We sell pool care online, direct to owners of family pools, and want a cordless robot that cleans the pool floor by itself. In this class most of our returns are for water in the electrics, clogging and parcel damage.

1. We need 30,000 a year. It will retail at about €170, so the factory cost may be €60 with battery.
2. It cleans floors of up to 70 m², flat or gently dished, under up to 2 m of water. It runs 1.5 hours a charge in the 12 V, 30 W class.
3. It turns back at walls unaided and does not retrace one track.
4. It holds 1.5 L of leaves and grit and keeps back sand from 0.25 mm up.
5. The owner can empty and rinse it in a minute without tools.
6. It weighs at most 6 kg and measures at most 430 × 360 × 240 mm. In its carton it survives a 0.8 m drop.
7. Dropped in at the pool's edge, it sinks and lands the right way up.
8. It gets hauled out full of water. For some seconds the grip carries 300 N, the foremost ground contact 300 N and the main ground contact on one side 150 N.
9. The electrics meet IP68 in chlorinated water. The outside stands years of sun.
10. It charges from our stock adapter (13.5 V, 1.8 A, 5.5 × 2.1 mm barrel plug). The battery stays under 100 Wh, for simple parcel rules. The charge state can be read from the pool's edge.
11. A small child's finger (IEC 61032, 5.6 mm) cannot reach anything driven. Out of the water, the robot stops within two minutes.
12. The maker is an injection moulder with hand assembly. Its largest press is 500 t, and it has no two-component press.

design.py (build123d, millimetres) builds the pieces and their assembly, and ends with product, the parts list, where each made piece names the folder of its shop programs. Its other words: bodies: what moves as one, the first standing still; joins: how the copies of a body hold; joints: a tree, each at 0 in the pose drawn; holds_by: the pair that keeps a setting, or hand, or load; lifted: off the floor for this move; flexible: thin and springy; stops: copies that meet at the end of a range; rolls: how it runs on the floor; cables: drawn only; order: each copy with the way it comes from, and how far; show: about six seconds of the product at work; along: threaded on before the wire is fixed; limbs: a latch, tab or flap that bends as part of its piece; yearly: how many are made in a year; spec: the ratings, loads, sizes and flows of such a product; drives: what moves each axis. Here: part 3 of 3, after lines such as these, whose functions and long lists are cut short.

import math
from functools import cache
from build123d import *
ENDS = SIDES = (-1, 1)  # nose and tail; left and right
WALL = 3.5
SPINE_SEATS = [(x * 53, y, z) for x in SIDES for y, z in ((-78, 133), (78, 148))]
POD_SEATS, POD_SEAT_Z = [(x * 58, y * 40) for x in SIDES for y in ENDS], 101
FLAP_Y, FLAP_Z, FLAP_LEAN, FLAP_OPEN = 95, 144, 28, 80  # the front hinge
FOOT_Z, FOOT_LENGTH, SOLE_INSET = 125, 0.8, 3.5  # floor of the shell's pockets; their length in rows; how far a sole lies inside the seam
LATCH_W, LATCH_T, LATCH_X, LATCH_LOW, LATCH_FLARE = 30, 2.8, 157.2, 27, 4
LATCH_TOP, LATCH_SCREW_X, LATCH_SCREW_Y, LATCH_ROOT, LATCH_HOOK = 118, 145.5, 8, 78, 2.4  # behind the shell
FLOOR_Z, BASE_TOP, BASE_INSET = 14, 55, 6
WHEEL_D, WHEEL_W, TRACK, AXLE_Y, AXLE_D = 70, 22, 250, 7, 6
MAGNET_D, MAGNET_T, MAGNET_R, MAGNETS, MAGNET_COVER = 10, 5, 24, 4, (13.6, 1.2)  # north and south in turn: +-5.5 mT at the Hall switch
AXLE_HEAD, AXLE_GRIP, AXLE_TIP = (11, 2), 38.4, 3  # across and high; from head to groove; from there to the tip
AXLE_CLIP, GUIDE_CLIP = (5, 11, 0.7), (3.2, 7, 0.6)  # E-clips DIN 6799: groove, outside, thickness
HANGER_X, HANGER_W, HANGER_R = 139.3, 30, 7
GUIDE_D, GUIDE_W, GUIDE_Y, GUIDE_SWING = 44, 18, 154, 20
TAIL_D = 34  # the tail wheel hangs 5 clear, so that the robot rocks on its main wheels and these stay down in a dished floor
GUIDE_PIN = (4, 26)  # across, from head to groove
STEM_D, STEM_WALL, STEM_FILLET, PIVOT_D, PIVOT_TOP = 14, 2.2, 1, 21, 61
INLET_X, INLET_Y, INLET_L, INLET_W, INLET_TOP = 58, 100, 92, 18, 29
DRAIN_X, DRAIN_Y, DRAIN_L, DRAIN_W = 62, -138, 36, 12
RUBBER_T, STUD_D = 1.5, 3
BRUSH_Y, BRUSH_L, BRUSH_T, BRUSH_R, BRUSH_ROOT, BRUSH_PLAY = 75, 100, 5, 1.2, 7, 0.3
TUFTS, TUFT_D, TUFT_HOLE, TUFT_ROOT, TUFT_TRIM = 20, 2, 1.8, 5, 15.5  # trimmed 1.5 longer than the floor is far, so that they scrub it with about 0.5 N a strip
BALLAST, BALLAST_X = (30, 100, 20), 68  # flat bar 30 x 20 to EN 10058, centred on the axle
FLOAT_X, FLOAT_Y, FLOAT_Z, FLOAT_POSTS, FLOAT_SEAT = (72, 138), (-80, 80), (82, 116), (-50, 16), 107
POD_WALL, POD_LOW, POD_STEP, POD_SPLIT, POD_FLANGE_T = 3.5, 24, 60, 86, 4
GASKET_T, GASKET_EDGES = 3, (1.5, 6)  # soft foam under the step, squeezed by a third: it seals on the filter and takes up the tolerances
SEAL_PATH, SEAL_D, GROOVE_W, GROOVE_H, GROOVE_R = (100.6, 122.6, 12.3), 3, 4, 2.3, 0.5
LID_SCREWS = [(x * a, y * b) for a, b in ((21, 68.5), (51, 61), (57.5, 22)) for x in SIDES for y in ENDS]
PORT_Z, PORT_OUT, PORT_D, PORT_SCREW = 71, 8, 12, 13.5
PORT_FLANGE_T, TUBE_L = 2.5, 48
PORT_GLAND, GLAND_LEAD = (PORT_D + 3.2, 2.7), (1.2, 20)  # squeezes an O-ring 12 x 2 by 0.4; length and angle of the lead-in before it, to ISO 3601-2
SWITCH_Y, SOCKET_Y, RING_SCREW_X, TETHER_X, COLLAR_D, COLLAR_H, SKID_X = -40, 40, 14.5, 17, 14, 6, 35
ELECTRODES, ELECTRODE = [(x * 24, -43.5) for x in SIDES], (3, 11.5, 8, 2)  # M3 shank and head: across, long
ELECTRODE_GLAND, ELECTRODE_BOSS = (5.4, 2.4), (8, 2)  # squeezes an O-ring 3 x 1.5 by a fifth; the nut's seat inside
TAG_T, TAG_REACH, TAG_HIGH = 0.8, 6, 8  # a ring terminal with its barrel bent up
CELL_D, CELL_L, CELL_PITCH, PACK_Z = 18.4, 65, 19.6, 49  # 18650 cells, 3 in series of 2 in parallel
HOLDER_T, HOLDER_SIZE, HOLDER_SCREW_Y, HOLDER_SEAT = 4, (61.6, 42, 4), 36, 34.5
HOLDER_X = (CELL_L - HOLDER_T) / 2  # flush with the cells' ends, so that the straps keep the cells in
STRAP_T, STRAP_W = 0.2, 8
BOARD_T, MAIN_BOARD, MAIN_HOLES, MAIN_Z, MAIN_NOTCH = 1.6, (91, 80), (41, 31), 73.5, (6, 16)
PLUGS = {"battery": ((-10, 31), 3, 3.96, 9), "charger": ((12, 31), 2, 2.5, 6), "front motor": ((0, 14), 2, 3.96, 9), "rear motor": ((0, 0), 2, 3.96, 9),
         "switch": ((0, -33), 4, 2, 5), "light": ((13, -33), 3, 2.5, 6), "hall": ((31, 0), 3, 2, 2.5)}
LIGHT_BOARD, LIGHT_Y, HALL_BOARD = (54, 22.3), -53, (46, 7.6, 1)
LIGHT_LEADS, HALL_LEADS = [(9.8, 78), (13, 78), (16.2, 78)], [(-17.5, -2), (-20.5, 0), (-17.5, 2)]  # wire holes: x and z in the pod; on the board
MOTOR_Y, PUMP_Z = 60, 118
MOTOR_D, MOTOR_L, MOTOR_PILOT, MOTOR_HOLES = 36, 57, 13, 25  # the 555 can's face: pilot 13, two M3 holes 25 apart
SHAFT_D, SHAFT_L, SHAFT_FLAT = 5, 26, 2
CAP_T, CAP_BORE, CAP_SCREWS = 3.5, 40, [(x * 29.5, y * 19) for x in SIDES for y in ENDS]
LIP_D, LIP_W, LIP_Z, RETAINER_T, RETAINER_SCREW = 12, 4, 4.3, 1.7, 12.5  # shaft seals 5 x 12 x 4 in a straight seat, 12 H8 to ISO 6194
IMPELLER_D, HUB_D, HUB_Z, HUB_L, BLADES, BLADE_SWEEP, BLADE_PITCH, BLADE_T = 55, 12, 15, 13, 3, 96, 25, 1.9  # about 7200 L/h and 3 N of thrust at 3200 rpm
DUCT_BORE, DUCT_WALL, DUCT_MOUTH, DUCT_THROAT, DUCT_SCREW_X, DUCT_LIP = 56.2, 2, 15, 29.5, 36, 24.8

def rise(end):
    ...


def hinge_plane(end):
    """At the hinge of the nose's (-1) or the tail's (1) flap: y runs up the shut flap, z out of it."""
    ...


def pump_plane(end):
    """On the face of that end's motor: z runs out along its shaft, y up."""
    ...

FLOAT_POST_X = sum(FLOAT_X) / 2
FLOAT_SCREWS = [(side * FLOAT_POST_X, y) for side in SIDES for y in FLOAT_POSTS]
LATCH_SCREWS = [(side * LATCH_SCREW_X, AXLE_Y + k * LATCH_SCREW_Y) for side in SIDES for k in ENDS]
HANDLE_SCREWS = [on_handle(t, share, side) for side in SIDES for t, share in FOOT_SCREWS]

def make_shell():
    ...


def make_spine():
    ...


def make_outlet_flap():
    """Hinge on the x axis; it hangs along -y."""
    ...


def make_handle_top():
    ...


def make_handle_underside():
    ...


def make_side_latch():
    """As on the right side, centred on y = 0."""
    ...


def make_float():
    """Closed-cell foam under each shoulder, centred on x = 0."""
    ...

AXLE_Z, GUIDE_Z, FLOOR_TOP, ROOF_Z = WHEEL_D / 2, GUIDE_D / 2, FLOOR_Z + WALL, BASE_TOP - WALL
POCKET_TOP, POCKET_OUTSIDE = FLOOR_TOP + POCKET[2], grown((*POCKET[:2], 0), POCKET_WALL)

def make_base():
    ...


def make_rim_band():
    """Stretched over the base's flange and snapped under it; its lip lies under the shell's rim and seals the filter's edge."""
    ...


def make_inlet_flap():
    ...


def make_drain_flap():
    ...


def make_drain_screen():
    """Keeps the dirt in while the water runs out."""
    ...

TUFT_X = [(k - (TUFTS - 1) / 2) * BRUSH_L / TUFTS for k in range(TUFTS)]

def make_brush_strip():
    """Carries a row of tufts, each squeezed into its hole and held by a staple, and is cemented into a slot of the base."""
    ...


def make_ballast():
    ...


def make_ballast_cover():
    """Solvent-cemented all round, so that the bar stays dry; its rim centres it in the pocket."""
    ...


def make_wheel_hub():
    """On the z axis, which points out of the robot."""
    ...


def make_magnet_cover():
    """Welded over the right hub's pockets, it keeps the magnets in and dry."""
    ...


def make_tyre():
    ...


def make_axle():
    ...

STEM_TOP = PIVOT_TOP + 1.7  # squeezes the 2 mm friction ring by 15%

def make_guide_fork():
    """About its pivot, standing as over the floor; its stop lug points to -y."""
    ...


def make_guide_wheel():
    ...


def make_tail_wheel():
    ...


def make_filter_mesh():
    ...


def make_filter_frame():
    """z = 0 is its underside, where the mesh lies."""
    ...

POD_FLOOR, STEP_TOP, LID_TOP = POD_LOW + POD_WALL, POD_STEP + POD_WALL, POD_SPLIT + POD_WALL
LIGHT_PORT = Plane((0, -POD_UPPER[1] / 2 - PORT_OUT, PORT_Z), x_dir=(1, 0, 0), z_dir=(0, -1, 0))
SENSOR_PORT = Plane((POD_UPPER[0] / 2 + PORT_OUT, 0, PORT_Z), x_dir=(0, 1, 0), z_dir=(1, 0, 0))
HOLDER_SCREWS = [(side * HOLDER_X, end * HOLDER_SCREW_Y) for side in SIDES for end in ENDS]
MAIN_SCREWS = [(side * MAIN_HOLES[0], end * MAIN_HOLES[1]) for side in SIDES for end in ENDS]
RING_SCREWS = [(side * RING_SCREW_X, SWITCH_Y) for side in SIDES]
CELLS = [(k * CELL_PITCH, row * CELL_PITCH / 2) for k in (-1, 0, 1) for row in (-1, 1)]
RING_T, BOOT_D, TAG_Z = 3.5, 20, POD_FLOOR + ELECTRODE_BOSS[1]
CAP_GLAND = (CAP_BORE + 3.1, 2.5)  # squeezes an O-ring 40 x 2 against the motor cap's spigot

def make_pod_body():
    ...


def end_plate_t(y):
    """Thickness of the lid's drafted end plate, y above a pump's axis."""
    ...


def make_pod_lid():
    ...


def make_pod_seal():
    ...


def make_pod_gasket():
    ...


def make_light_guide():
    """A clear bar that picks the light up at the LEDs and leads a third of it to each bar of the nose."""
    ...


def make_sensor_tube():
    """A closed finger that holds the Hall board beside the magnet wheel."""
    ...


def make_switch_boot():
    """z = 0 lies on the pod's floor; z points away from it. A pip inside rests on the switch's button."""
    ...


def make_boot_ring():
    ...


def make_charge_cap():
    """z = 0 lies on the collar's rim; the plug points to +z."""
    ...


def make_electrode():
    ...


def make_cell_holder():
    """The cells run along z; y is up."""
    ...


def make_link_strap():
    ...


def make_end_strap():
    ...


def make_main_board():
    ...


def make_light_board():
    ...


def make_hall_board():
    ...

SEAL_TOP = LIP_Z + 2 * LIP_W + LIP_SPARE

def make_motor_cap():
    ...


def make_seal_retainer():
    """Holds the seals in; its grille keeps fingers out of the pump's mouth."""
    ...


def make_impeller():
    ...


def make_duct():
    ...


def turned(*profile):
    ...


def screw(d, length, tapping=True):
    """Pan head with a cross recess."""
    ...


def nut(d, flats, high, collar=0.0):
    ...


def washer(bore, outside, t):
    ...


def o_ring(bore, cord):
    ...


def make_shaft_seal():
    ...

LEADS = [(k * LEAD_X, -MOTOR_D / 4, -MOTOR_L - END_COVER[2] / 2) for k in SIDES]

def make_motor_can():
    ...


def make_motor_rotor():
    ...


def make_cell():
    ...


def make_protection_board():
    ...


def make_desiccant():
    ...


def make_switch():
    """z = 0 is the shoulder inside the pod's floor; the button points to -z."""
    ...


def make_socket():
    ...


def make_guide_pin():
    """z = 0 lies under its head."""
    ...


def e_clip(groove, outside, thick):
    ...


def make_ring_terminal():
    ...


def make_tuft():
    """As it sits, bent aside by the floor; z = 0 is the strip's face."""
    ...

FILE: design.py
def make_magnet():
    """Its marked north face points to +z."""
    r = MAGNET_D / 2
    return turned((0, 0), (r - 0.15, 0), (r, 0.2), (r, MAGNET_T - 0.2), (r - 0.15, MAGNET_T), (0, MAGNET_T))


# ---------------------------------------------------------------- Assembly
FLIP = Rot(180, 0, 0)
HALL_X = SENSOR_PORT.origin.X + TUBE_L - 2 - HALL_BOARD[0] / 2


def wheel_place(side):
    return Plane((side * TRACK / 2, AXLE_Y, AXLE_Z), x_dir=(0, 1, 0), z_dir=(side, 0, 0)).location


def turned_about(k):
    """As drawn for k = 1; half a turn about z for k = -1."""
    return Rot(0, 0, 0 if k > 0 else 180)


def guide_place(end):
    return turned_about(end) * Pos(0, GUIDE_Y)


def pack_place(side, x):
    """Across the battery at that x: z points out of it, y up."""
    return Plane((side * x, 0, PACK_Z), x_dir=(0, side, 0), z_dir=(side, 0, 0)).location


if __name__ == "__main__":
    pumps, wheels, guides = [pump_plane(end).location for end in ENDS], [wheel_place(side) for side in SIDES], [guide_place(end) for end in ENDS]
    ports = [LIGHT_PORT.location, SENSOR_PORT.location]
    axle_z = HANGER_X + WALL - 0.05 - TRACK / 2  # under an axle's head
    short, middle, small = screw(2.9, 9.5), screw(2.9, 13), screw(2.2, 6.5)
    inlet_flap, drain_flap, brush, ballast, cover = make_inlet_flap(), make_drain_flap(), make_brush_strip(), make_ballast(), make_ballast_cover()
    hub, tyre, axle, magnet, fork, tuft = make_wheel_hub(), make_tyre(), make_axle(), make_magnet(), make_guide_fork(), make_tuft()
    screen, guide_pin, clip, axle_clip, terminal = make_drain_screen(), make_guide_pin(), e_clip(*GUIDE_CLIP), e_clip(*AXLE_CLIP), make_ring_terminal()
    flap, latch, foam, electrode, cell, holder = make_outlet_flap(), make_side_latch(), make_float(), make_electrode(), make_cell(), make_cell_holder()
    link_strap, end_strap, cap, shaft_seal, retainer = make_link_strap(), make_end_strap(), make_motor_cap(), make_shaft_seal(), make_seal_retainer()
    can, rotor, impeller, duct = make_motor_can(), make_motor_rotor(), make_impeller(), make_duct()
    assembly = Compound(children=[
        Location() * make_base(),  # Base-1
        Location() * make_rim_band(),  # Rim band-1
        *[turned_about(k) * Pos(INLET_X, INLET_Y, INLET_TOP) * inlet_flap for k in ENDS],  # Inlet flap
        *[Pos(side * DRAIN_X, DRAIN_Y, FLOOR_Z) * Rot(0, 180, 0) * drain_flap for side in SIDES],  # Drain flap
        *[Pos(side * DRAIN_X, DRAIN_Y, FLOOR_TOP) * screen for side in SIDES],  # Drain screen
        *[Pos(k * INLET_X, k * BRUSH_Y, FLOOR_Z) * brush for k in ENDS],  # Brush strip
        *[Pos(k * INLET_X + x, k * BRUSH_Y, FLOOR_Z) * tuft for k in ENDS for x in TUFT_X],  # Tuft
        *[Pos(side * BALLAST_X, AXLE_Y, FLOOR_TOP + BALLAST[2] / 2) * ballast for side in SIDES],  # Ballast
        *[Pos(side * BALLAST_X, AXLE_Y, POCKET_TOP) * cover for side in SIDES],  # Ballast cover
        *[place * hub for place in wheels],  # Wheel hub
        *[place * tyre for place in wheels],  # Tyre
        *[wheels[1] * Rot(0, 0, 360 * k / MAGNETS) * Pos(MAGNET_R, 0, k % 2 * MAGNET_T - WHEEL_W / 2) * Rot(180 * k, 0, 0) * magnet for k in range(MAGNETS)],  # Magnet
        wheels[1] * Pos(0, 0, -WHEEL_W / 2) * FLIP * make_magnet_cover(),  # Magnet cover-1
        *[place * Pos(0, 0, axle_z) * axle for place in wheels],  # Axle
        *[place * Pos(0, 0, axle_z - AXLE_GRIP - 0.03) * Rot(0, 0, -90 * side) * FLIP * axle_clip for place, side in zip(wheels, SIDES)],  # Axle clip
        *[place * fork for place in guides],  # Guide fork
        guides[0] * Pos(0, 0, GUIDE_Z) * Rot(0, 90, 0) * make_guide_wheel(),  # Guide wheel-1
        guides[1] * Pos(0, 0, GUIDE_Z) * Rot(0, 90, 0) * make_tail_wheel(),  # Tail wheel-1
        *[place * Pos(GUIDE_PIN[1] / 2 - 0.15, 0, GUIDE_Z) * Rot(0, 90, 0) * guide_pin for place in guides],  # Guide pin
        *[place * Pos(-GUIDE_PIN[1] / 2 - 0.18, 0, GUIDE_Z) * Rot(0, -90, 0) * clip for place in guides],  # Guide clip
        *[place * Pos(0, 0, (PIVOT_TOP + STEM_TOP) / 2) * o_ring(STEM_D, 2) for place in guides],  # Friction ring
        *[place * Pos(0, 0, STEM_TOP) * washer(4.3, 20, 1.2) for place in guides],  # Pivot washer
        *[place * Pos(0, 0, STEM_TOP + 1.2) * screw(3.5, 9.5) for place in guides],  # Pivot screw
        Pos(0, 0, BASE_TOP) * make_filter_frame(),  # Filter frame-1
        Pos(0, 0, BASE_TOP) * make_filter_mesh(),  # Filter mesh-1
        Location() * make_shell(),  # Shell-1
        Location() * make_spine(),  # Spine-1
        *[Pos(x, y, z - WALL) * FLIP * short for x, y, z in SPINE_SEATS],  # Spine screw
        *[hinge_plane(end).location * flap for end in ENDS],  # Outlet flap
        Location() * make_handle_top(),  # Handle top-1
        Location() * make_handle_underside(),  # Handle underside-1
        *[Pos(p.X, p.Y, FOOT_Z - WALL) * FLIP * screw(4.2, 19) for p in HANDLE_SCREWS],  # Handle screw
        *[Pos(0, AXLE_Y) * turned_about(side) * latch for side in SIDES],  # Side latch
        *[Pos(x, y, LATCH_TOP - LATCH_T - 0.05) * FLIP * short for x, y in LATCH_SCREWS],  # Latch screw
        *[Pos(side * FLOAT_POST_X, 0) * foam for side in SIDES],  # Float
        *[Pos(x, y, FLOAT_SEAT - 1) * washer(3.2, 12, 1) for x, y in FLOAT_SCREWS],  # Float washer
        *[Pos(x, y, FLOAT_SEAT - 1) * FLIP * short for x, y in FLOAT_SCREWS],  # Float screw
        Location() * make_pod_body(),  # Pod body-1
        Location() * make_pod_lid(),  # Pod lid-1
        Pos(0, 0, POD_SPLIT - GROOVE_H + SEAL_D / 2) * make_pod_seal(),  # Pod seal-1
        Pos(0, 0, POD_STEP - GASKET_T) * make_pod_gasket(),  # Pod gasket-1
        *[Pos(x, y, LID_TOP) * middle for x, y in LID_SCREWS],  # Lid screw
        *[Pos(x, y, POD_SEAT_Z + WALL) * screw(3.5, 13) for x, y in POD_SEATS],  # Pod screw
        ports[0] * make_light_guide(),  # Light guide-1
        ports[1] * make_sensor_tube(),  # Sensor tube-1
        *[place * Pos(0, 0, -GLAND_LEAD[0] - PORT_GLAND[1] / 2) * o_ring(PORT_D, 2) for place in ports],  # Port O-ring
        *[place * Pos(k * PORT_SCREW, 0, PORT_FLANGE_T) * short for place in ports for k in SIDES],  # Port screw
        *[Pos(x, y, POD_LOW) * FLIP * electrode for x, y in ELECTRODES],  # Electrode
        *[Pos(x, y, POD_LOW + ELECTRODE_GLAND[1] / 2) * o_ring(ELECTRODE[0], 1.5) for x, y in ELECTRODES],  # Electrode O-ring
        *[Pos(x, y, TAG_Z) * terminal for x, y in ELECTRODES],  # Ring terminal
        *[Pos(x, y, TAG_Z + TAG_T) * nut(3, 5.5, 2.4, 1.6) for x, y in ELECTRODES],  # Electrode nut
        Pos(0, SWITCH_Y, POD_FLOOR) * make_switch(),  # Push switch-1
        Pos(0, SWITCH_Y, POD_LOW) * FLIP * nut(7, 10, 2),  # Switch nut-1
        Pos(0, SWITCH_Y, POD_LOW) * FLIP * make_switch_boot(),  # Switch boot-1
        Pos(0, SWITCH_Y, POD_LOW - RING_T / 2) * FLIP * make_boot_ring(),  # Boot ring-1
        *[Pos(x, y, POD_LOW - RING_T) * FLIP * short for x, y in RING_SCREWS],  # Ring screw
        Pos(0, SOCKET_Y, POD_LOW) * FLIP * make_socket(),  # Charging socket-1
        Pos(0, SOCKET_Y, POD_FLOOR) * nut(8, 13, 4),  # Socket nut-1
        Pos(0, SOCKET_Y, POD_LOW - COLLAR_H) * make_charge_cap(),  # Charge cap-1
        Pos(TETHER_X, SOCKET_Y, POD_LOW - COLLAR_H - RUBBER_T) * FLIP * small,  # Tether screw-1
        *[Pos(0, y, PACK_Z + z) * Rot(0, 90 if y else -90, 0) * Pos(0, 0, -CELL_L / 2) * cell for y, z in CELLS],  # Cell
        *[pack_place(side, HOLDER_X) * holder for side in SIDES],  # Cell holder
        *[pack_place(side, CELL_L / 2) * Pos(-CELL_PITCH / 2, 0) * link_strap for side in SIDES],  # Link strap
        *[pack_place(side, CELL_L / 2) * Pos(CELL_PITCH, 0) * end_strap for side in SIDES],  # End strap
        Pos(0, HOLDER_SIZE[0] / 2, PACK_Z + 5) * Rot(-90, 0, 0) * make_protection_board(),  # Protection board-1
        Pos(0, -HOLDER_SIZE[0] / 2, PACK_Z + 5) * Rot(90, 0, 0) * make_desiccant(),  # Desiccant-1
        *[Pos(x, y, HOLDER_SEAT + 2.5) * short for x, y in HOLDER_SCREWS],  # Holder screw
        Pos(0, 0, MAIN_Z) * make_main_board(),  # Main board-1
        *[Pos(x, y, MAIN_Z + BOARD_T) * short for x, y in MAIN_SCREWS],  # Board screw
        Pos(0, LIGHT_Y, STEP_TOP + LIGHT_BOARD[1] / 2) * Rot(90, 0, 0) * make_light_board(),  # Light board-1
        Pos(HALL_X, 0, PORT_Z - HALL_BOARD[2] / 2) * make_hall_board(),  # Hall board-1
        *[place * cap for place in pumps],  # Motor cap
        *[place * Pos(0, 0, -CAP_GLAND[1] / 2) * o_ring(CAP_BORE, 2) for place in pumps],  # Cap O-ring
        *[place * Pos(x, y, CAP_T) * screw(3, 12, False) for place in pumps for x, y in CAP_SCREWS],  # Cap screw
        *[place * Pos(x, y, -end_plate_t(y)) * FLIP * Rot(0, 0, 30) * nut(3, 5.5, 2.4, 1.6) for place in pumps for x, y in CAP_SCREWS],  # Cap nut
        *[place * can for place in pumps],  # Motor can
        *[place * rotor for place in pumps],  # Motor rotor
        *[place * Pos(0, k * MOTOR_HOLES / 2, CAP_T) * washer(3.1, 7.5, 1) for place in pumps for k in SIDES],  # Bonded seal
        *[place * Pos(0, k * MOTOR_HOLES / 2, CAP_T + 1) * screw(3, 8, False) for place in pumps for k in SIDES],  # Motor screw
        *[place * Pos(0, 0, LIP_Z + k * LIP_W) * shaft_seal for place in pumps for k in (0, 1)],  # Shaft seal
        *[place * Pos(0, 0, SEAL_TOP) * retainer for place in pumps],  # Seal retainer
        *[place * Pos(k * RETAINER_SCREW, 0, SEAL_TOP + RETAINER_T) * small for place in pumps for k in SIDES],  # Retainer screw
        *[place * impeller for place in pumps],  # Impeller
        *[place * Pos(0, 0, HUB_Z + HUB_L) * screw(3, 8, False) for place in pumps],  # Impeller screw
        *[place * duct for place in pumps],  # Duct
        *[place * Pos(k * DUCT_SCREW_X, 0, DUCT_MOUTH + 3) * short for place in pumps for k in SIDES],  # Duct screw
    ])

# ---------------------------------------------------------------- Product
UP, DOWN, HANGING = [0, 0, 1], [0, 0, -1], [0, 0.76, 0.65]
NAMES, ROLLERS = {-1: "front", 1: "rear"}, {-1: "Guide wheel-1", 1: "Tail wheel-1"}
RUN = 300
STEER = -3  # both forks as set by hand before a run: nose first it bends one way, tail first the other, each time on a radius of 3 m
MOTOR = "DC motor 555 size, 12 V 30 W, 3200 rpm, 65 mN m, ball bearings, 90 C thermal cut-out, insulated end cover, flying leads with a VH plug, flatted 5 mm stainless shaft tapped M3"


def made(folder, material, finish, **more):
    return {"folder": folder, "material": material, "finish": finish, **more}


def stainless(name):
    return {"bought": name, "finish": "stainless steel", "material": "stainless steel 316"}


def thread(male, d, pitch, start, end):
    return {"male": male, "d": d, "pitch": pitch, "from": list(start), "to": list(end)}


def copies(name, *numbers):
    return [f"{name}-{n}" for n in numbers]


def every(name, count, first=1):
    return copies(name, *range(first, first + count))


def tufts(n):
    return every("Tuft", TUFTS, 1 + (n - 1) * TUFTS)


def put(names, way=None, travel=40, **more):
    return {"put": [names] if isinstance(names, str) else names, **({"from": way, "travel": travel} if way else {}), **more}


def pump_steps(n, end):
    """A pump cartridge: motor, seals and impeller on their cap."""
    out, back = [0, end, 0], [0, -end, 0]
    return {"group": f"{NAMES[end]} pump", "steps": [
        put(f"Motor cap-{n}"), put(f"Shaft seal-{2 * n - 1}", out), put(f"Shaft seal-{2 * n}", out),
        put([f"Motor can-{n}", f"Motor rotor-{n}"], back), put(every("Bonded seal", 2, 2 * n - 1), out), put(every("Motor screw", 2, 2 * n - 1), out),
        put(f"Seal retainer-{n}", out), put(every("Retainer screw", 2, 2 * n - 1), out),  # its grille covers the motor's screws
        put(f"Impeller-{n}", out), put(f"Impeller screw-{n}", out)]}


def pump_fitting(n, end):
    out = [0, end, 0]
    return [put(f"Cap O-ring-{n}", out), put(f"@{NAMES[end]} pump", out, 80), put(every("Cap screw", 4, 4 * n - 3), out), put(every("Cap nut", 4, 4 * n - 3), path=[[0, -end * 12, 0], [0, 0, 90]])]


def duct_fitting(n, end):
    return [put(f"Duct-{n}", [0, end, 0]), put(every("Duct screw", 2, 2 * n - 1), [0, end, 0], 50)]


def wheel_fitting(n, side):
    out = [side, 0, 0]
    return [put(f"@wheel {n}", DOWN, 80), put(f"Axle-{n}", out, 70), put(f"Axle clip-{n}", UP, 50)]


# Two magnets with north outward, two with south outward between them
MAGNET_STEPS = [put(names, [-1, 0, 0]) for names in (copies("Magnet", 1, 3), copies("Magnet", 2, 4), "Magnet cover-1")]


def lead(d, colour, *corners):
    """A wire from corner to corner, bent at each with a radius of 3.3 diameters."""
    corners = [Vector(p) for p in corners]
    ways = [(b - a).normalized() for a, b in zip(corners, corners[1:])]
    points = [(corners[0], ways[0])]
    for corner, before, after in zip(corners[1:], ways, ways[1:]):
        reach = 3.3 * d * math.tan(math.radians(before.get_angle(after)) / 2)
        points += [(corner - before * reach, before), (corner + after * reach, after)]
    return {"d": d, "finish": f"{colour} plastic", "through": [["frame", [round(v, 2) for v in p], [round(v, 3) for v in way]] for p, way in [*points, (corners[-1], ways[-1])]]}


def pin(plug, n):
    """Where a wire enters pin n of a socket on the main board."""
    (x, y), pins, pitch, height = PLUGS[plug]
    step = (n - (pins + 1) / 2) * pitch
    return Vector(x + 4, y + step, MAIN_Z + BOARD_T + height) if plug == "hall" else Vector(x + step, y, MAIN_Z + BOARD_T + height)


def riser(plug, n, low, top):
    """Corners of a wire that rises past the main board's edge from height low, and loops over into that pin."""
    at = pin(plug, n)
    y = math.copysign(MAIN_BOARD[1] / 2 + 5.5, at.Y)
    return (at.X, y, low), (at.X, y, top), (at.X, at.Y, top), at


def harness():
    """Every wire; all of them stay inside the pod."""
    power, charge, signal = 1.8, 1.4, 1  # 0.75, 0.35 and 0.14 mm2
    pad_y, strap_x, wires = HOLDER_SIZE[0] / 2 + BOARD_T, CELL_L / 2 + STRAP_T, []
    for n, (side, colour) in enumerate(zip(SIDES, ("red", "black")), 1):
        for d, shade, y, z, pad_x in ((power, "red" if side > 0 else "black", side * CELL_PITCH, PACK_Z - 3.5, 21), (signal, "white", -side * CELL_PITCH / 2, PACK_Z + 4.5, 26)):
            x = side * (strap_x + 1.8)
            wires.append(lead(d, shade, (side * (strap_x + d / 2), y, PACK_Z), (x, y + 9, z), (x, pad_y + 9, z), (side * pad_x, pad_y + 9, z), (side * pad_x, pad_y, z)))
        wires.append(lead(power, colour, (pin("battery", 2 * n - 1).X, pad_y, PACK_Z + 14.5), *riser("battery", 2 * n - 1, PACK_Z + 14.5, 99)))
        wires.append(lead(charge, colour, (side * 1.7, SOCKET_Y, POD_LOW + 13), (side * 1.7, SOCKET_Y, POD_LOW + 19), *riser("charger", n, 62, 92)))
        # Red goes to the same terminal of each motor. A loop under the other motor lets a pump be drawn out and unplugged with the lid on.
        front, rear = (pump_plane(end).from_local_coords(LEADS[n - 1]) for end in ENDS)
        at, z = pin("front motor", n), front.Z - 7
        wires.append(lead(power, colour, front, (front.X, front.Y, z), (side * 14, 48, z), (at.X, 48, z), (at.X, at.Y, z), at))
        at, x, y, z = pin("rear motor", n), -side * 17, -42 + 6 * side, 96 - 1.5 * side
        wires.append(lead(power, colour, rear, (rear.X, rear.Y, rear.Z - 6), (x, rear.Y, rear.Z - 16), (x, rear.Y, z), (x, y, z), (at.X, y, z), (at.X, at.Y, z), at))
        wires.append(lead(signal, "blue", (side * 2.5, SWITCH_Y, POD_FLOOR + 13.5), (side * 2.5, SWITCH_Y, POD_FLOOR + 19), *riser("switch", n + 1, 68, 88)))
        x, y = ELECTRODES[n - 1]
        wires.append(lead(signal, "yellow", (x, y + TAG_REACH, TAG_Z + TAG_HIGH), (x, y + TAG_REACH, POD_LOW + 20), *riser("switch", 3 * n - 2, 68, 88)))
    for n, colour in enumerate(("red", "black", "green"), 1):
        x, z = LIGHT_LEADS[n - 1]
        wires.append(lead(signal, colour, (x, LIGHT_Y, z), *riser("light", n, z, 88)))
    for n, colour in enumerate(("red", "black", "white"), 1):
        (x, y), at, z = HALL_LEADS[n - 1], pin("hall", n), PORT_Z + HALL_BOARD[2] / 2 + signal / 2 + 0.1
        wires.append(lead(signal, colour, (HALL_X + x, y, z), (MAIN_BOARD[0] / 2 + 1, y, z), (MAIN_BOARD[0] / 2 - 4.5, y, at.Z), at))
    return wires


product = {
    "name": "Cordless jet-driven pool floor cleaner",
    "yearly": 30000,
    "pieces": {
        "Shell": made("shell", "ASA", "white plastic"),
        "Spine": made("spine", "PC-ABS", "black plastic"),
        "Outlet flap": made("outlet_flap", "acetal (POM)", "black plastic"),
        "Handle top": made("handle_top", "ABS", "#26272a plastic"),
        "Handle underside": made("handle_underside", "ABS", "#26272a plastic"),
        "Side latch": made("side_latch", "acetal (POM)", "#aaacae plastic"),
        "Float": made("float", "foam", "light grey plastic"),
        "Base": made("base", "ABS", "#8a8c8e plastic"),
        "Rim band": made("rim_band", "TPE", "#55575a plastic"),
        "Inlet flap": made("inlet_flap", "silicone", "#cfd6da plastic"),
        "Drain flap": made("drain_flap", "silicone", "#cfd6da plastic"),
        "Drain screen": made("drain_screen", "fabric", "white fabric"),  # open polyester weave, drawn as a sheet
        "Brush strip": made("brush_strip", "ABS", "black plastic"),
        "Ballast": made("ballast", "mild steel S235", "black paint"),
        "Ballast cover": made("ballast_cover", "ABS", "#8a8c8e plastic"),
        "Wheel hub": made("wheel_hub", "acetal (POM)", "dark grey plastic"),
        "Magnet cover": made("magnet_cover", "acetal (POM)", "dark grey plastic"),
        "Tyre": made("tyre", "TPE", "black plastic"),
        "Axle": made("axle", "stainless steel 316", "stainless steel"),
        "Guide fork": made("guide_fork", "acetal (POM)", "black plastic"),
        "Guide wheel": made("guide_wheel", "acetal (POM)", "black plastic"),
        "Tail wheel": made("tail_wheel", "acetal (POM)", "black plastic"),
        "Filter frame": made("filter_frame", "PP-GF30", "dark grey plastic"),
        "Filter mesh": made("filter_mesh", "fabric", "white fabric"),  # woven polyester with 180 micron openings, drawn as a sheet
        "Pod body": made("pod_body", "PC-ABS", "dark grey plastic"),
        "Pod lid": made("pod_lid", "PC-ABS", "dark grey plastic"),
        "Pod seal": made("pod_seal", "silicone", "#c8502d plastic"),
        "Pod gasket": made("pod_gasket", "foam", "black rubber"),  # soft closed-cell EPDM, self-adhesive
        "Light guide": made("light_guide", "PC", "clear"),
        "Sensor tube": made("sensor_tube", "PC-ABS", "dark grey plastic"),
        "Electrode": made("electrode", "stainless steel 316", "stainless steel"),
        "Switch boot": made("switch_boot", "silicone", "#2a6fb5 plastic"),
        "Boot ring": made("boot_ring", "PC-ABS", "dark grey plastic"),
        "Charge cap": made("charge_cap", "silicone", "black plastic"),
        "Cell holder": made("cell_holder", "PC-ABS V0", "black plastic"),
        "Link strap": made("link_strap", "steel DC01", "nickel"),  # plated battery strip
        "End strap": made("end_strap", "steel DC01", "nickel"),
        "Main board": made("main_board", "FR4", "green plastic"),
        "Light board": made("light_board", "FR4", "green plastic"),
        "Hall board": made("hall_board", "FR4", "green plastic"),
        "Motor cap": made("motor_cap", "PC-ABS", "dark grey plastic"),
        "Seal retainer": made("seal_retainer", "acetal (POM)", "white plastic"),
        "Impeller": made("impeller", "PP-GF30", "#e6dcc0 plastic"),
        "Duct": made("duct", "ABS", "black plastic"),
        "Motor can": {"bought": MOTOR, "finish": "zinc steel", "grams": 155, "threads": [thread(False, 3, 0.5, (0, k * MOTOR_HOLES / 2, 0), (0, k * MOTOR_HOLES / 2, -5.5)) for k in SIDES]},
        "Motor rotor": {"bought": MOTOR, "finish": "stainless steel", "material": "stainless steel 316", "grams": 85, "threads": [thread(False, 3, 0.5, (0, 0, SHAFT_L), (0, 0, SHAFT_L - 8))]},
        "Shaft seal": {"bought": "lip seal 5 x 12 x 4, FKM", "material": "rubber FKM", "finish": "brown rubber", "grams": 0.6},
        "Cap O-ring": {"bought": "ORING 40x2", "material": "rubber EPDM"},
        "Port O-ring": {"bought": "ORING 12x2", "material": "rubber EPDM"},
        "Electrode O-ring": {"bought": "ORING 3x1.5", "material": "rubber EPDM"},
        "Ring terminal": {"bought": "crimp ring terminal M3, bent 90 degrees, tinned", "finish": "nickel", "material": "brass C260", "grams": 0.4},
        "Cell": {"bought": "lithium-ion cell 18650, 3.7 V 2500 mAh", "finish": "#2f7fc1 plastic", "material": "steel DC01", "grams": 46},
        "Protection board": {"bought": "lithium protection module 3S 11.1 V 10 A with balancing and NTC thermistor", "finish": "green plastic", "grams": 9},
        "Desiccant": {"bought": "silica gel sachet 3 g, self-adhesive", "finish": "white fabric", "grams": 3},
        "Push switch": {"bought": "push button switch M7, momentary, 6 N, 24 V 0.5 A", "finish": "black plastic", "grams": 3, "threads": [thread(True, 7, 0.75, (0, 0, 0), (0, 0, -6))]},
        "Switch nut": {"bought": "panel nut M7 x 0.75", "finish": "nickel", "material": "brass C360", "grams": 0.8, "threads": [thread(False, 7, 0.75, (0, 0, 0), (0, 0, 2))]},
        "Charging socket": {"bought": "JACK 5.5x2.1"},  # the potted kind; takes the charger's 5.5 x 2.1 barrel plug
        "Socket nut": stainless("ISO4035 M8x1"),
        "Tuft": {"bought": f"nylon bristles 0.12, a stapled tuft of 160, {TUFT_TRIM} free length", "material": "PA6", "finish": "black plastic", "grams": 0.04, "flexible": True},
        "Magnet": {"bought": "MAGNET 10x5"},
        "Guide pin": {**stainless("headed pin 4 x 28 with a groove for an E-clip, cold-drawn"), "grams": 3},
        "Guide clip": stainless("DIN6799 3.2"),
        "Axle clip": stainless("DIN6799 5"),
        "Friction ring": {"bought": "ORING 14x2", "material": "rubber EPDM"},
        "Pivot washer": {**stainless("large washer 4.3 x 20 x 1.2"), "grams": 2.8},
        "Float washer": {**stainless("large washer 3.2 x 12 x 1"), "grams": 0.8},
        "Bonded seal": {**stainless("bonded seal M3, 7.5 x 1, stainless ring with an EPDM lip"), "grams": 0.2},
        **{f"{name} nut": stainless("ISO10511 M3") for name in ("Cap", "Electrode")},
        "Cap screw": stainless("ISO7045 M3x12"),
        **{f"{name} screw": stainless("ISO7045 M3x8") for name in ("Motor", "Impeller")},  # with a patch of thread lock
        **{f"{name} screw": stainless("TAPPING 2.2x6.5") for name in ("Retainer", "Tether")},
        **{f"{name} screw": stainless("TAPPING 2.9x9.5") for name in ("Spine", "Latch", "Float", "Port", "Ring", "Holder", "Board", "Duct")},
        "Lid screw": stainless("TAPPING 2.9x13"),
        "Pivot screw": stainless("TAPPING 3.5x9.5"),
        "Pod screw": stainless("TAPPING 3.5x13"),
        "Handle screw": stainless("TAPPING 4.2x19"),
    },
    "bodies": {
        "frame": ["Base-1"],
        **{f"{NAMES[end]} impeller": [f"Motor rotor-{n}", f"Impeller-{n}", f"Impeller screw-{n}"] for n, end in enumerate(ENDS, 1)},
        **{f"{NAMES[end]} flap": [f"Outlet flap-{n}"] for n, end in enumerate(ENDS, 1)},
        "left wheel": ["Wheel hub-1", "Tyre-1"],
        "right wheel": ["Wheel hub-2", "Tyre-2", "Magnet cover-1", *every("Magnet", MAGNETS)],
        **{f"{NAMES[end]} fork": [f"{name}-{n}" for name in ("Guide fork", "Guide pin", "Guide clip", "Friction ring", "Pivot washer", "Pivot screw")] for n, end in enumerate(ENDS, 1)},
        **{f"{NAMES[end]} guide wheel": [ROLLERS[end]] for end in ENDS},
    },
    "joins": [  # the top is held on by the hooks of the two side latches, which stand under "limbs"
        ["Rim band-1", "Base-1", "press"], ["Filter frame-1", "Filter mesh-1", "overmould"],
        ["Hall board-1", "Sensor tube-1", "glue"], ["Charging socket-1", "Pod body-1", "glue"],  # both are bedded in silicone sealant, which is not drawn
        ["Handle top-1", "Handle underside-1", "glue"], *[[name, "Base-1", "glue"] for name in every("Ballast cover", 2)],  # solvent cement
        *[[name, "Base-1", "glue"] for name in every("Ballast", 2)],  # bedded in hot-melt, which is not drawn
        ["Pod gasket-1", "Pod body-1", "glue"],
        ["Magnet cover-1", "Wheel hub-2", "weld"],  # ultrasonic
        *[[name, "Base-1", "snap"] for name in every("Inlet flap", 2) + every("Drain flap", 2)],  # their rubber studs are pulled through
        *[[f"{a}-{n}", "Base-1", "glue"] for n in (1, 2) for a in ("Drain screen", "Brush strip")],
        *[[name, f"Brush strip-{n}", "press"] for n in (1, 2) for name in tufts(n)],
        *[[f"Tyre-{n}", f"Wheel hub-{n}", "overmould"] for n in (1, 2)],
        *[[f"Shaft seal-{n}", f"Motor cap-{(n + 1) // 2}", "press"] for n in (1, 2, 3, 4)],
        *[[name, holder, "press"] for name in every("Cell", 6) for holder in every("Cell holder", 2)],
        *[[strap, f"Cell-{n}", "weld"] for strap, cells in (("End strap-1", (1, 2)), ("Link strap-2", (1, 2, 3, 4)), ("Link strap-1", (3, 4, 5, 6)), ("End strap-2", (5, 6))) for n in cells],  # spot welds
        *[[name, holder, "glue"] for name in ("Protection board-1", "Desiccant-1") for holder in every("Cell holder", 2)],
    ],
    "joints": [
        *[{"name": f"{NAMES[end]} pump", "type": "hinge", "on": "frame", "moves": f"{NAMES[end]} impeller", "at": [0, end * MOTOR_Y, PUMP_Z + rise(end)], "axis": [0, end, 0]} for end in ENDS],
        *[{"name": f"{NAMES[end]} flap", "type": "hinge", "on": "frame", "moves": f"{NAMES[end]} flap", "at": [0, end * FLAP_Y, FLAP_Z + rise(end)], "axis": [end, 0, 0],
           "range": [0, FLAP_OPEN], "holds_by": "load"} for end in ENDS],
        *[{"name": f"{name} wheel", "type": "hinge", "on": "frame", "moves": f"{name} wheel", "at": [side * TRACK / 2, AXLE_Y, AXLE_Z], "axis": [1, 0, 0]} for name, side in (("left", -1), ("right", 1))],
        *[{"name": f"{NAMES[end]} steering", "type": "hinge", "on": "frame", "moves": f"{NAMES[end]} fork", "at": [0, end * GUIDE_Y, BASE_TOP], "axis": UP,
           "range": [-GUIDE_SWING, GUIDE_SWING], "holds_by": [f"Friction ring-{n}", "Base-1"]} for n, end in enumerate(ENDS, 1)],
        *[{"name": f"{NAMES[end]} guide wheel", "type": "hinge", "on": f"{NAMES[end]} fork", "moves": f"{NAMES[end]} guide wheel", "at": [0, end * GUIDE_Y, GUIDE_Z], "axis": [1, 0, 0]} for end in ENDS],
    ],
    "stops": [
        *[{"joint": f"{NAMES[end]} flap", "at": at, "between": [f"Outlet flap-{n}", f"Duct-{n}"]} for n, end in enumerate(ENDS, 1) for at in (0, FLAP_OPEN)],
        *[{"joint": f"{NAMES[end]} steering", "at": k * GUIDE_SWING, "between": [f"Guide fork-{n}", "Base-1"]} for n, end in enumerate(ENDS, 1) for k in SIDES],
    ],
    "drives": [{"joint": f"{NAMES[end]} pump", "by": [f"Motor can-{n}", f"Motor rotor-{n}"], "rated": 0.065, "peak": 0.2, "speed": 3200 * 6} for n, end in enumerate(ENDS, 1)],
    "rolls": {"along": [0, 1, 0], "wheels": [["left wheel", "Tyre-1"], ["right wheel", "Tyre-2"], ["front guide wheel", "Guide wheel-1"]]},  # the tail wheel rolls only tail first
    "limbs": [
        *[{"name": f"{name} latch", "of": f"Side latch-{n}", "box": [[LATCH_X - 7, -LATCH_W, LATCH_LOW - 1], [LATCH_X + 6, LATCH_W, LATCH_ROOT - 4]],
           "at": [side * (LATCH_X - LATCH_T / 2), AXLE_Y, LATCH_ROOT - 4], "axis": [0, -side, 0], "range": [0, 5]} for n, name, side in ((1, "left", -1), (2, "right", 1))],
        *[{"name": f"{NAMES[end]} inlet", "of": f"Inlet flap-{n}", "box": [[-INLET_L, -INLET_W, -1], [INLET_L, INLET_W / 2, 3]],
           "at": [end * INLET_X, end * (INLET_Y + INLET_W / 2), INLET_TOP + RUBBER_T / 2], "axis": [-end, 0, 0], "range": [0, 50]} for n, end in enumerate(ENDS, 1)],
        {"name": "charge cap", "of": "Charge cap-1", "box": [[-20, -12, -3], [TETHER_X - 5, 12, 5]], "at": [TETHER_X - 5, SOCKET_Y, POD_LOW - COLLAR_H - RUBBER_T / 2], "axis": [0, -1, 0],
         "range": [0, 100], "lifted": True},  # opened with the robot on its back
        *[{"name": f"{name} drain", "of": f"Drain flap-{n}", "box": [[-DRAIN_L, -DRAIN_W, -1], [DRAIN_L, DRAIN_W / 2 + 1, 3]],
           "at": [side * DRAIN_X, DRAIN_Y + DRAIN_W / 2 + 1, FLOOR_Z - RUBBER_T / 2], "axis": [1, 0, 0], "range": [0, 30]} for n, name, side in ((1, "left", -1), (2, "right", 1))],
    ],
    # Rails: 11.1 V (9 to 12.6 V, 7.5 A fuse) from the 3S2P pack through its protection board to J1; 5 V, 0.1 A from U2 on the main board;
    #   13.5 V, 1.8 A from the charging socket to J2 and the charger U3, which gives the pack 1.6 A up to 12.6 V +-0.5% without the controller, and wakes a flat one.
    # Front motor: Q1 and J3, rear motor: Q2 and J4; 2.5 A running, one at a time; two 0.75 mm2 wires each. A jammed one draws 5.2 A or more, and is cut
    #   after 0.3 s over 4 A, which the amplifier U4 reads at the shunt R9; its own thermal cut-out stands behind that.
    # Push switch (start and stop: it turns both motor stages off): J5 pins 2 and 3, blue. Water electrodes: J5 pins 1 and 4, yellow.
    # Light board: J6, three wires. Hall board: J7, three wires. The buzzer is on the main board. White wires from the link straps balance the cells.
    "cables": harness(),
    # The tyres and the filter frame are moulded over the hubs and the mesh; the steps put them on
    "order": [
        *[{"group": f"wheel {n}", "steps": [put(f"Wheel hub-{n}"), put(f"Tyre-{n}", [-side, 0, 0]), *(MAGNET_STEPS if side > 0 else [])]} for n, side in enumerate(SIDES, 1)],
        *[{"group": f"fork {n}", "steps": [put(f"Guide fork-{n}"), put(ROLLERS[end], DOWN), put(f"Guide pin-{n}", [end, 0, 0]), put(f"Guide clip-{n}", DOWN, 12)]} for n, end in enumerate(ENDS, 1)],
        *[{"group": f"brush {n}", "steps": [put(f"Brush strip-{n}"), put(tufts(n), DOWN, 10)]} for n in (1, 2)],
        {"group": "filter", "steps": [put("Filter mesh-1"), put("Filter frame-1", UP)]},
        {"group": "handle", "steps": [put("Handle underside-1"), put("Handle top-1", UP, 100)]},
        {"group": "battery", "steps": [
            put("Cell holder-1"), put(every("Cell", 6), [1, 0, 0], 70), put("Cell holder-2", [1, 0, 0]),
            put(["Link strap-1", "End strap-1"], [-1, 0, 0]), put(["Link strap-2", "End strap-2"], [1, 0, 0]), put("Protection board-1", [0, 1, 0]), put("Desiccant-1", [0, -1, 0])]},
        {"group": "sensor", "steps": [put("Sensor tube-1"), put("Hall board-1", [-1, 0, 0], 60)]},
        pump_steps(1, -1), pump_steps(2, 1),
        {"group": "lid", "steps": [put("Pod lid-1"), *pump_fitting(1, -1), *pump_fitting(2, 1)]},
        {"group": "pod", "steps": [
            put("Pod body-1"), put(every("Electrode O-ring", 2), DOWN), put(every("Electrode", 2), DOWN), put(every("Ring terminal", 2), UP, 70), put(every("Electrode nut", 2), UP, 70),
            put("Push switch-1", UP, 70), put("Switch nut-1", DOWN), put("Switch boot-1", DOWN), put("Boot ring-1", DOWN), put(every("Ring screw", 2), DOWN),
            put("Charging socket-1", DOWN), put("Socket nut-1", UP, 70), put("Charge cap-1", DOWN), put("Tether screw-1", DOWN),
            put("Port O-ring-1", [0, -1, 0]), put("Light guide-1", [0, -1, 0]), put(every("Port screw", 2), [0, -1, 0], 120),
            put("Port O-ring-2", [1, 0, 0]), put("@sensor", [1, 0, 0]), put(every("Port screw", 2, 3), [1, 0, 0], 60),
            put("@battery", UP, 70), put(every("Holder screw", 4), UP, 70), put("Light board-1", UP), put("Main board-1", UP), put(every("Board screw", 4), UP),
            put("Pod seal-1", UP), put("@lid", UP), put(every("Lid screw", len(LID_SCREWS)), UP, 90), *duct_fitting(1, -1), *duct_fitting(2, 1), put("Pod gasket-1", DOWN, 60)]},
        {"group": "top", "steps": [
            put("Shell-1"), put("@handle", UP, 60), put(every("Handle screw", 4), DOWN, 110), put(every("Side latch", 2), DOWN, 90), put(every("Latch screw", 4), DOWN, 110),
            put(every("Float", 2), DOWN, 100), put(every("Float washer", 4), DOWN, 90), put(every("Float screw", 4), DOWN, 100),
            put("@pod", DOWN, 150), put(every("Pod screw", 4), UP, 120), put("Outlet flap-1", [0, -1, 0], 110), put("Outlet flap-2", [0, 1, 0], 110),
            put("Spine-1", path=[[0, 0, 27], [0, -15, 16], [0, -60, 12], [0, -260, 45]]), put(every("Spine screw", 4), DOWN, 140)]},
        put("Base-1"), put("Rim band-1", UP), put(every("Inlet flap", 2), UP, 60), put(every("Drain flap", 2), DOWN), put(every("Drain screen", 2), UP, 60),
        put("@brush 1", DOWN), put("@brush 2", DOWN), *wheel_fitting(1, -1), *wheel_fitting(2, 1), put(every("Ballast", 2), UP, 70), put(every("Ballast cover", 2), UP, 60),
        put("@fork 1", DOWN, 60), put("@fork 2", DOWN, 60), put(every("Friction ring", 2), UP), put(every("Pivot washer", 2), UP), put(every("Pivot screw", 2), UP),
        put("@filter", UP), put("@top", UP, 80),
    ],
    "show": [
        {"move": {"front steering": -GUIDE_SWING, "rear steering": -GUIDE_SWING}, "seconds": 0.5},  # set by hand
        {"move": {"front steering": STEER, "rear steering": STEER}, "seconds": 0.4},
        {"light": True, "seconds": 0.3},
        {"move": {"rear pump": 720, "rear flap": FLAP_OPEN, "front inlet": 50, "rear inlet": 50}, "seconds": 0.6, "steady": True},
        {"move": {"rear pump": 3600, "roll": -RUN}, "seconds": 1.6, "steady": True},
        {"move": {"rear flap": 0}, "seconds": 0.4},
        {"move": {"front pump": 720, "front flap": FLAP_OPEN}, "seconds": 0.6, "steady": True},
        {"move": {"front pump": 3600, "roll": 0, "rear guide wheel": -round(math.degrees(RUN / (TAIL_D / 2)))}, "seconds": 1.6, "steady": True},
        {"move": {"front flap": 0, "front inlet": 0, "rear inlet": 0}, "seconds": 0.6},
    ],
    "spec": {"size": [325, 385, 210], "grams": 5100, "volts": 12, "watts": 30, "ip": 68, "run_hours": 1.5,
             "loads": [{"on": "Handle underside-1", "newtons": 300, "way": HANGING, "at": [0, 160, 201]}, {"on": "Guide wheel-1", "newtons": 300, "way": HANGING},
                       {"on": "Tyre-2", "newtons": 150, "way": UP, "at": [TRACK / 2, AXLE_Y, 0]}]},
}
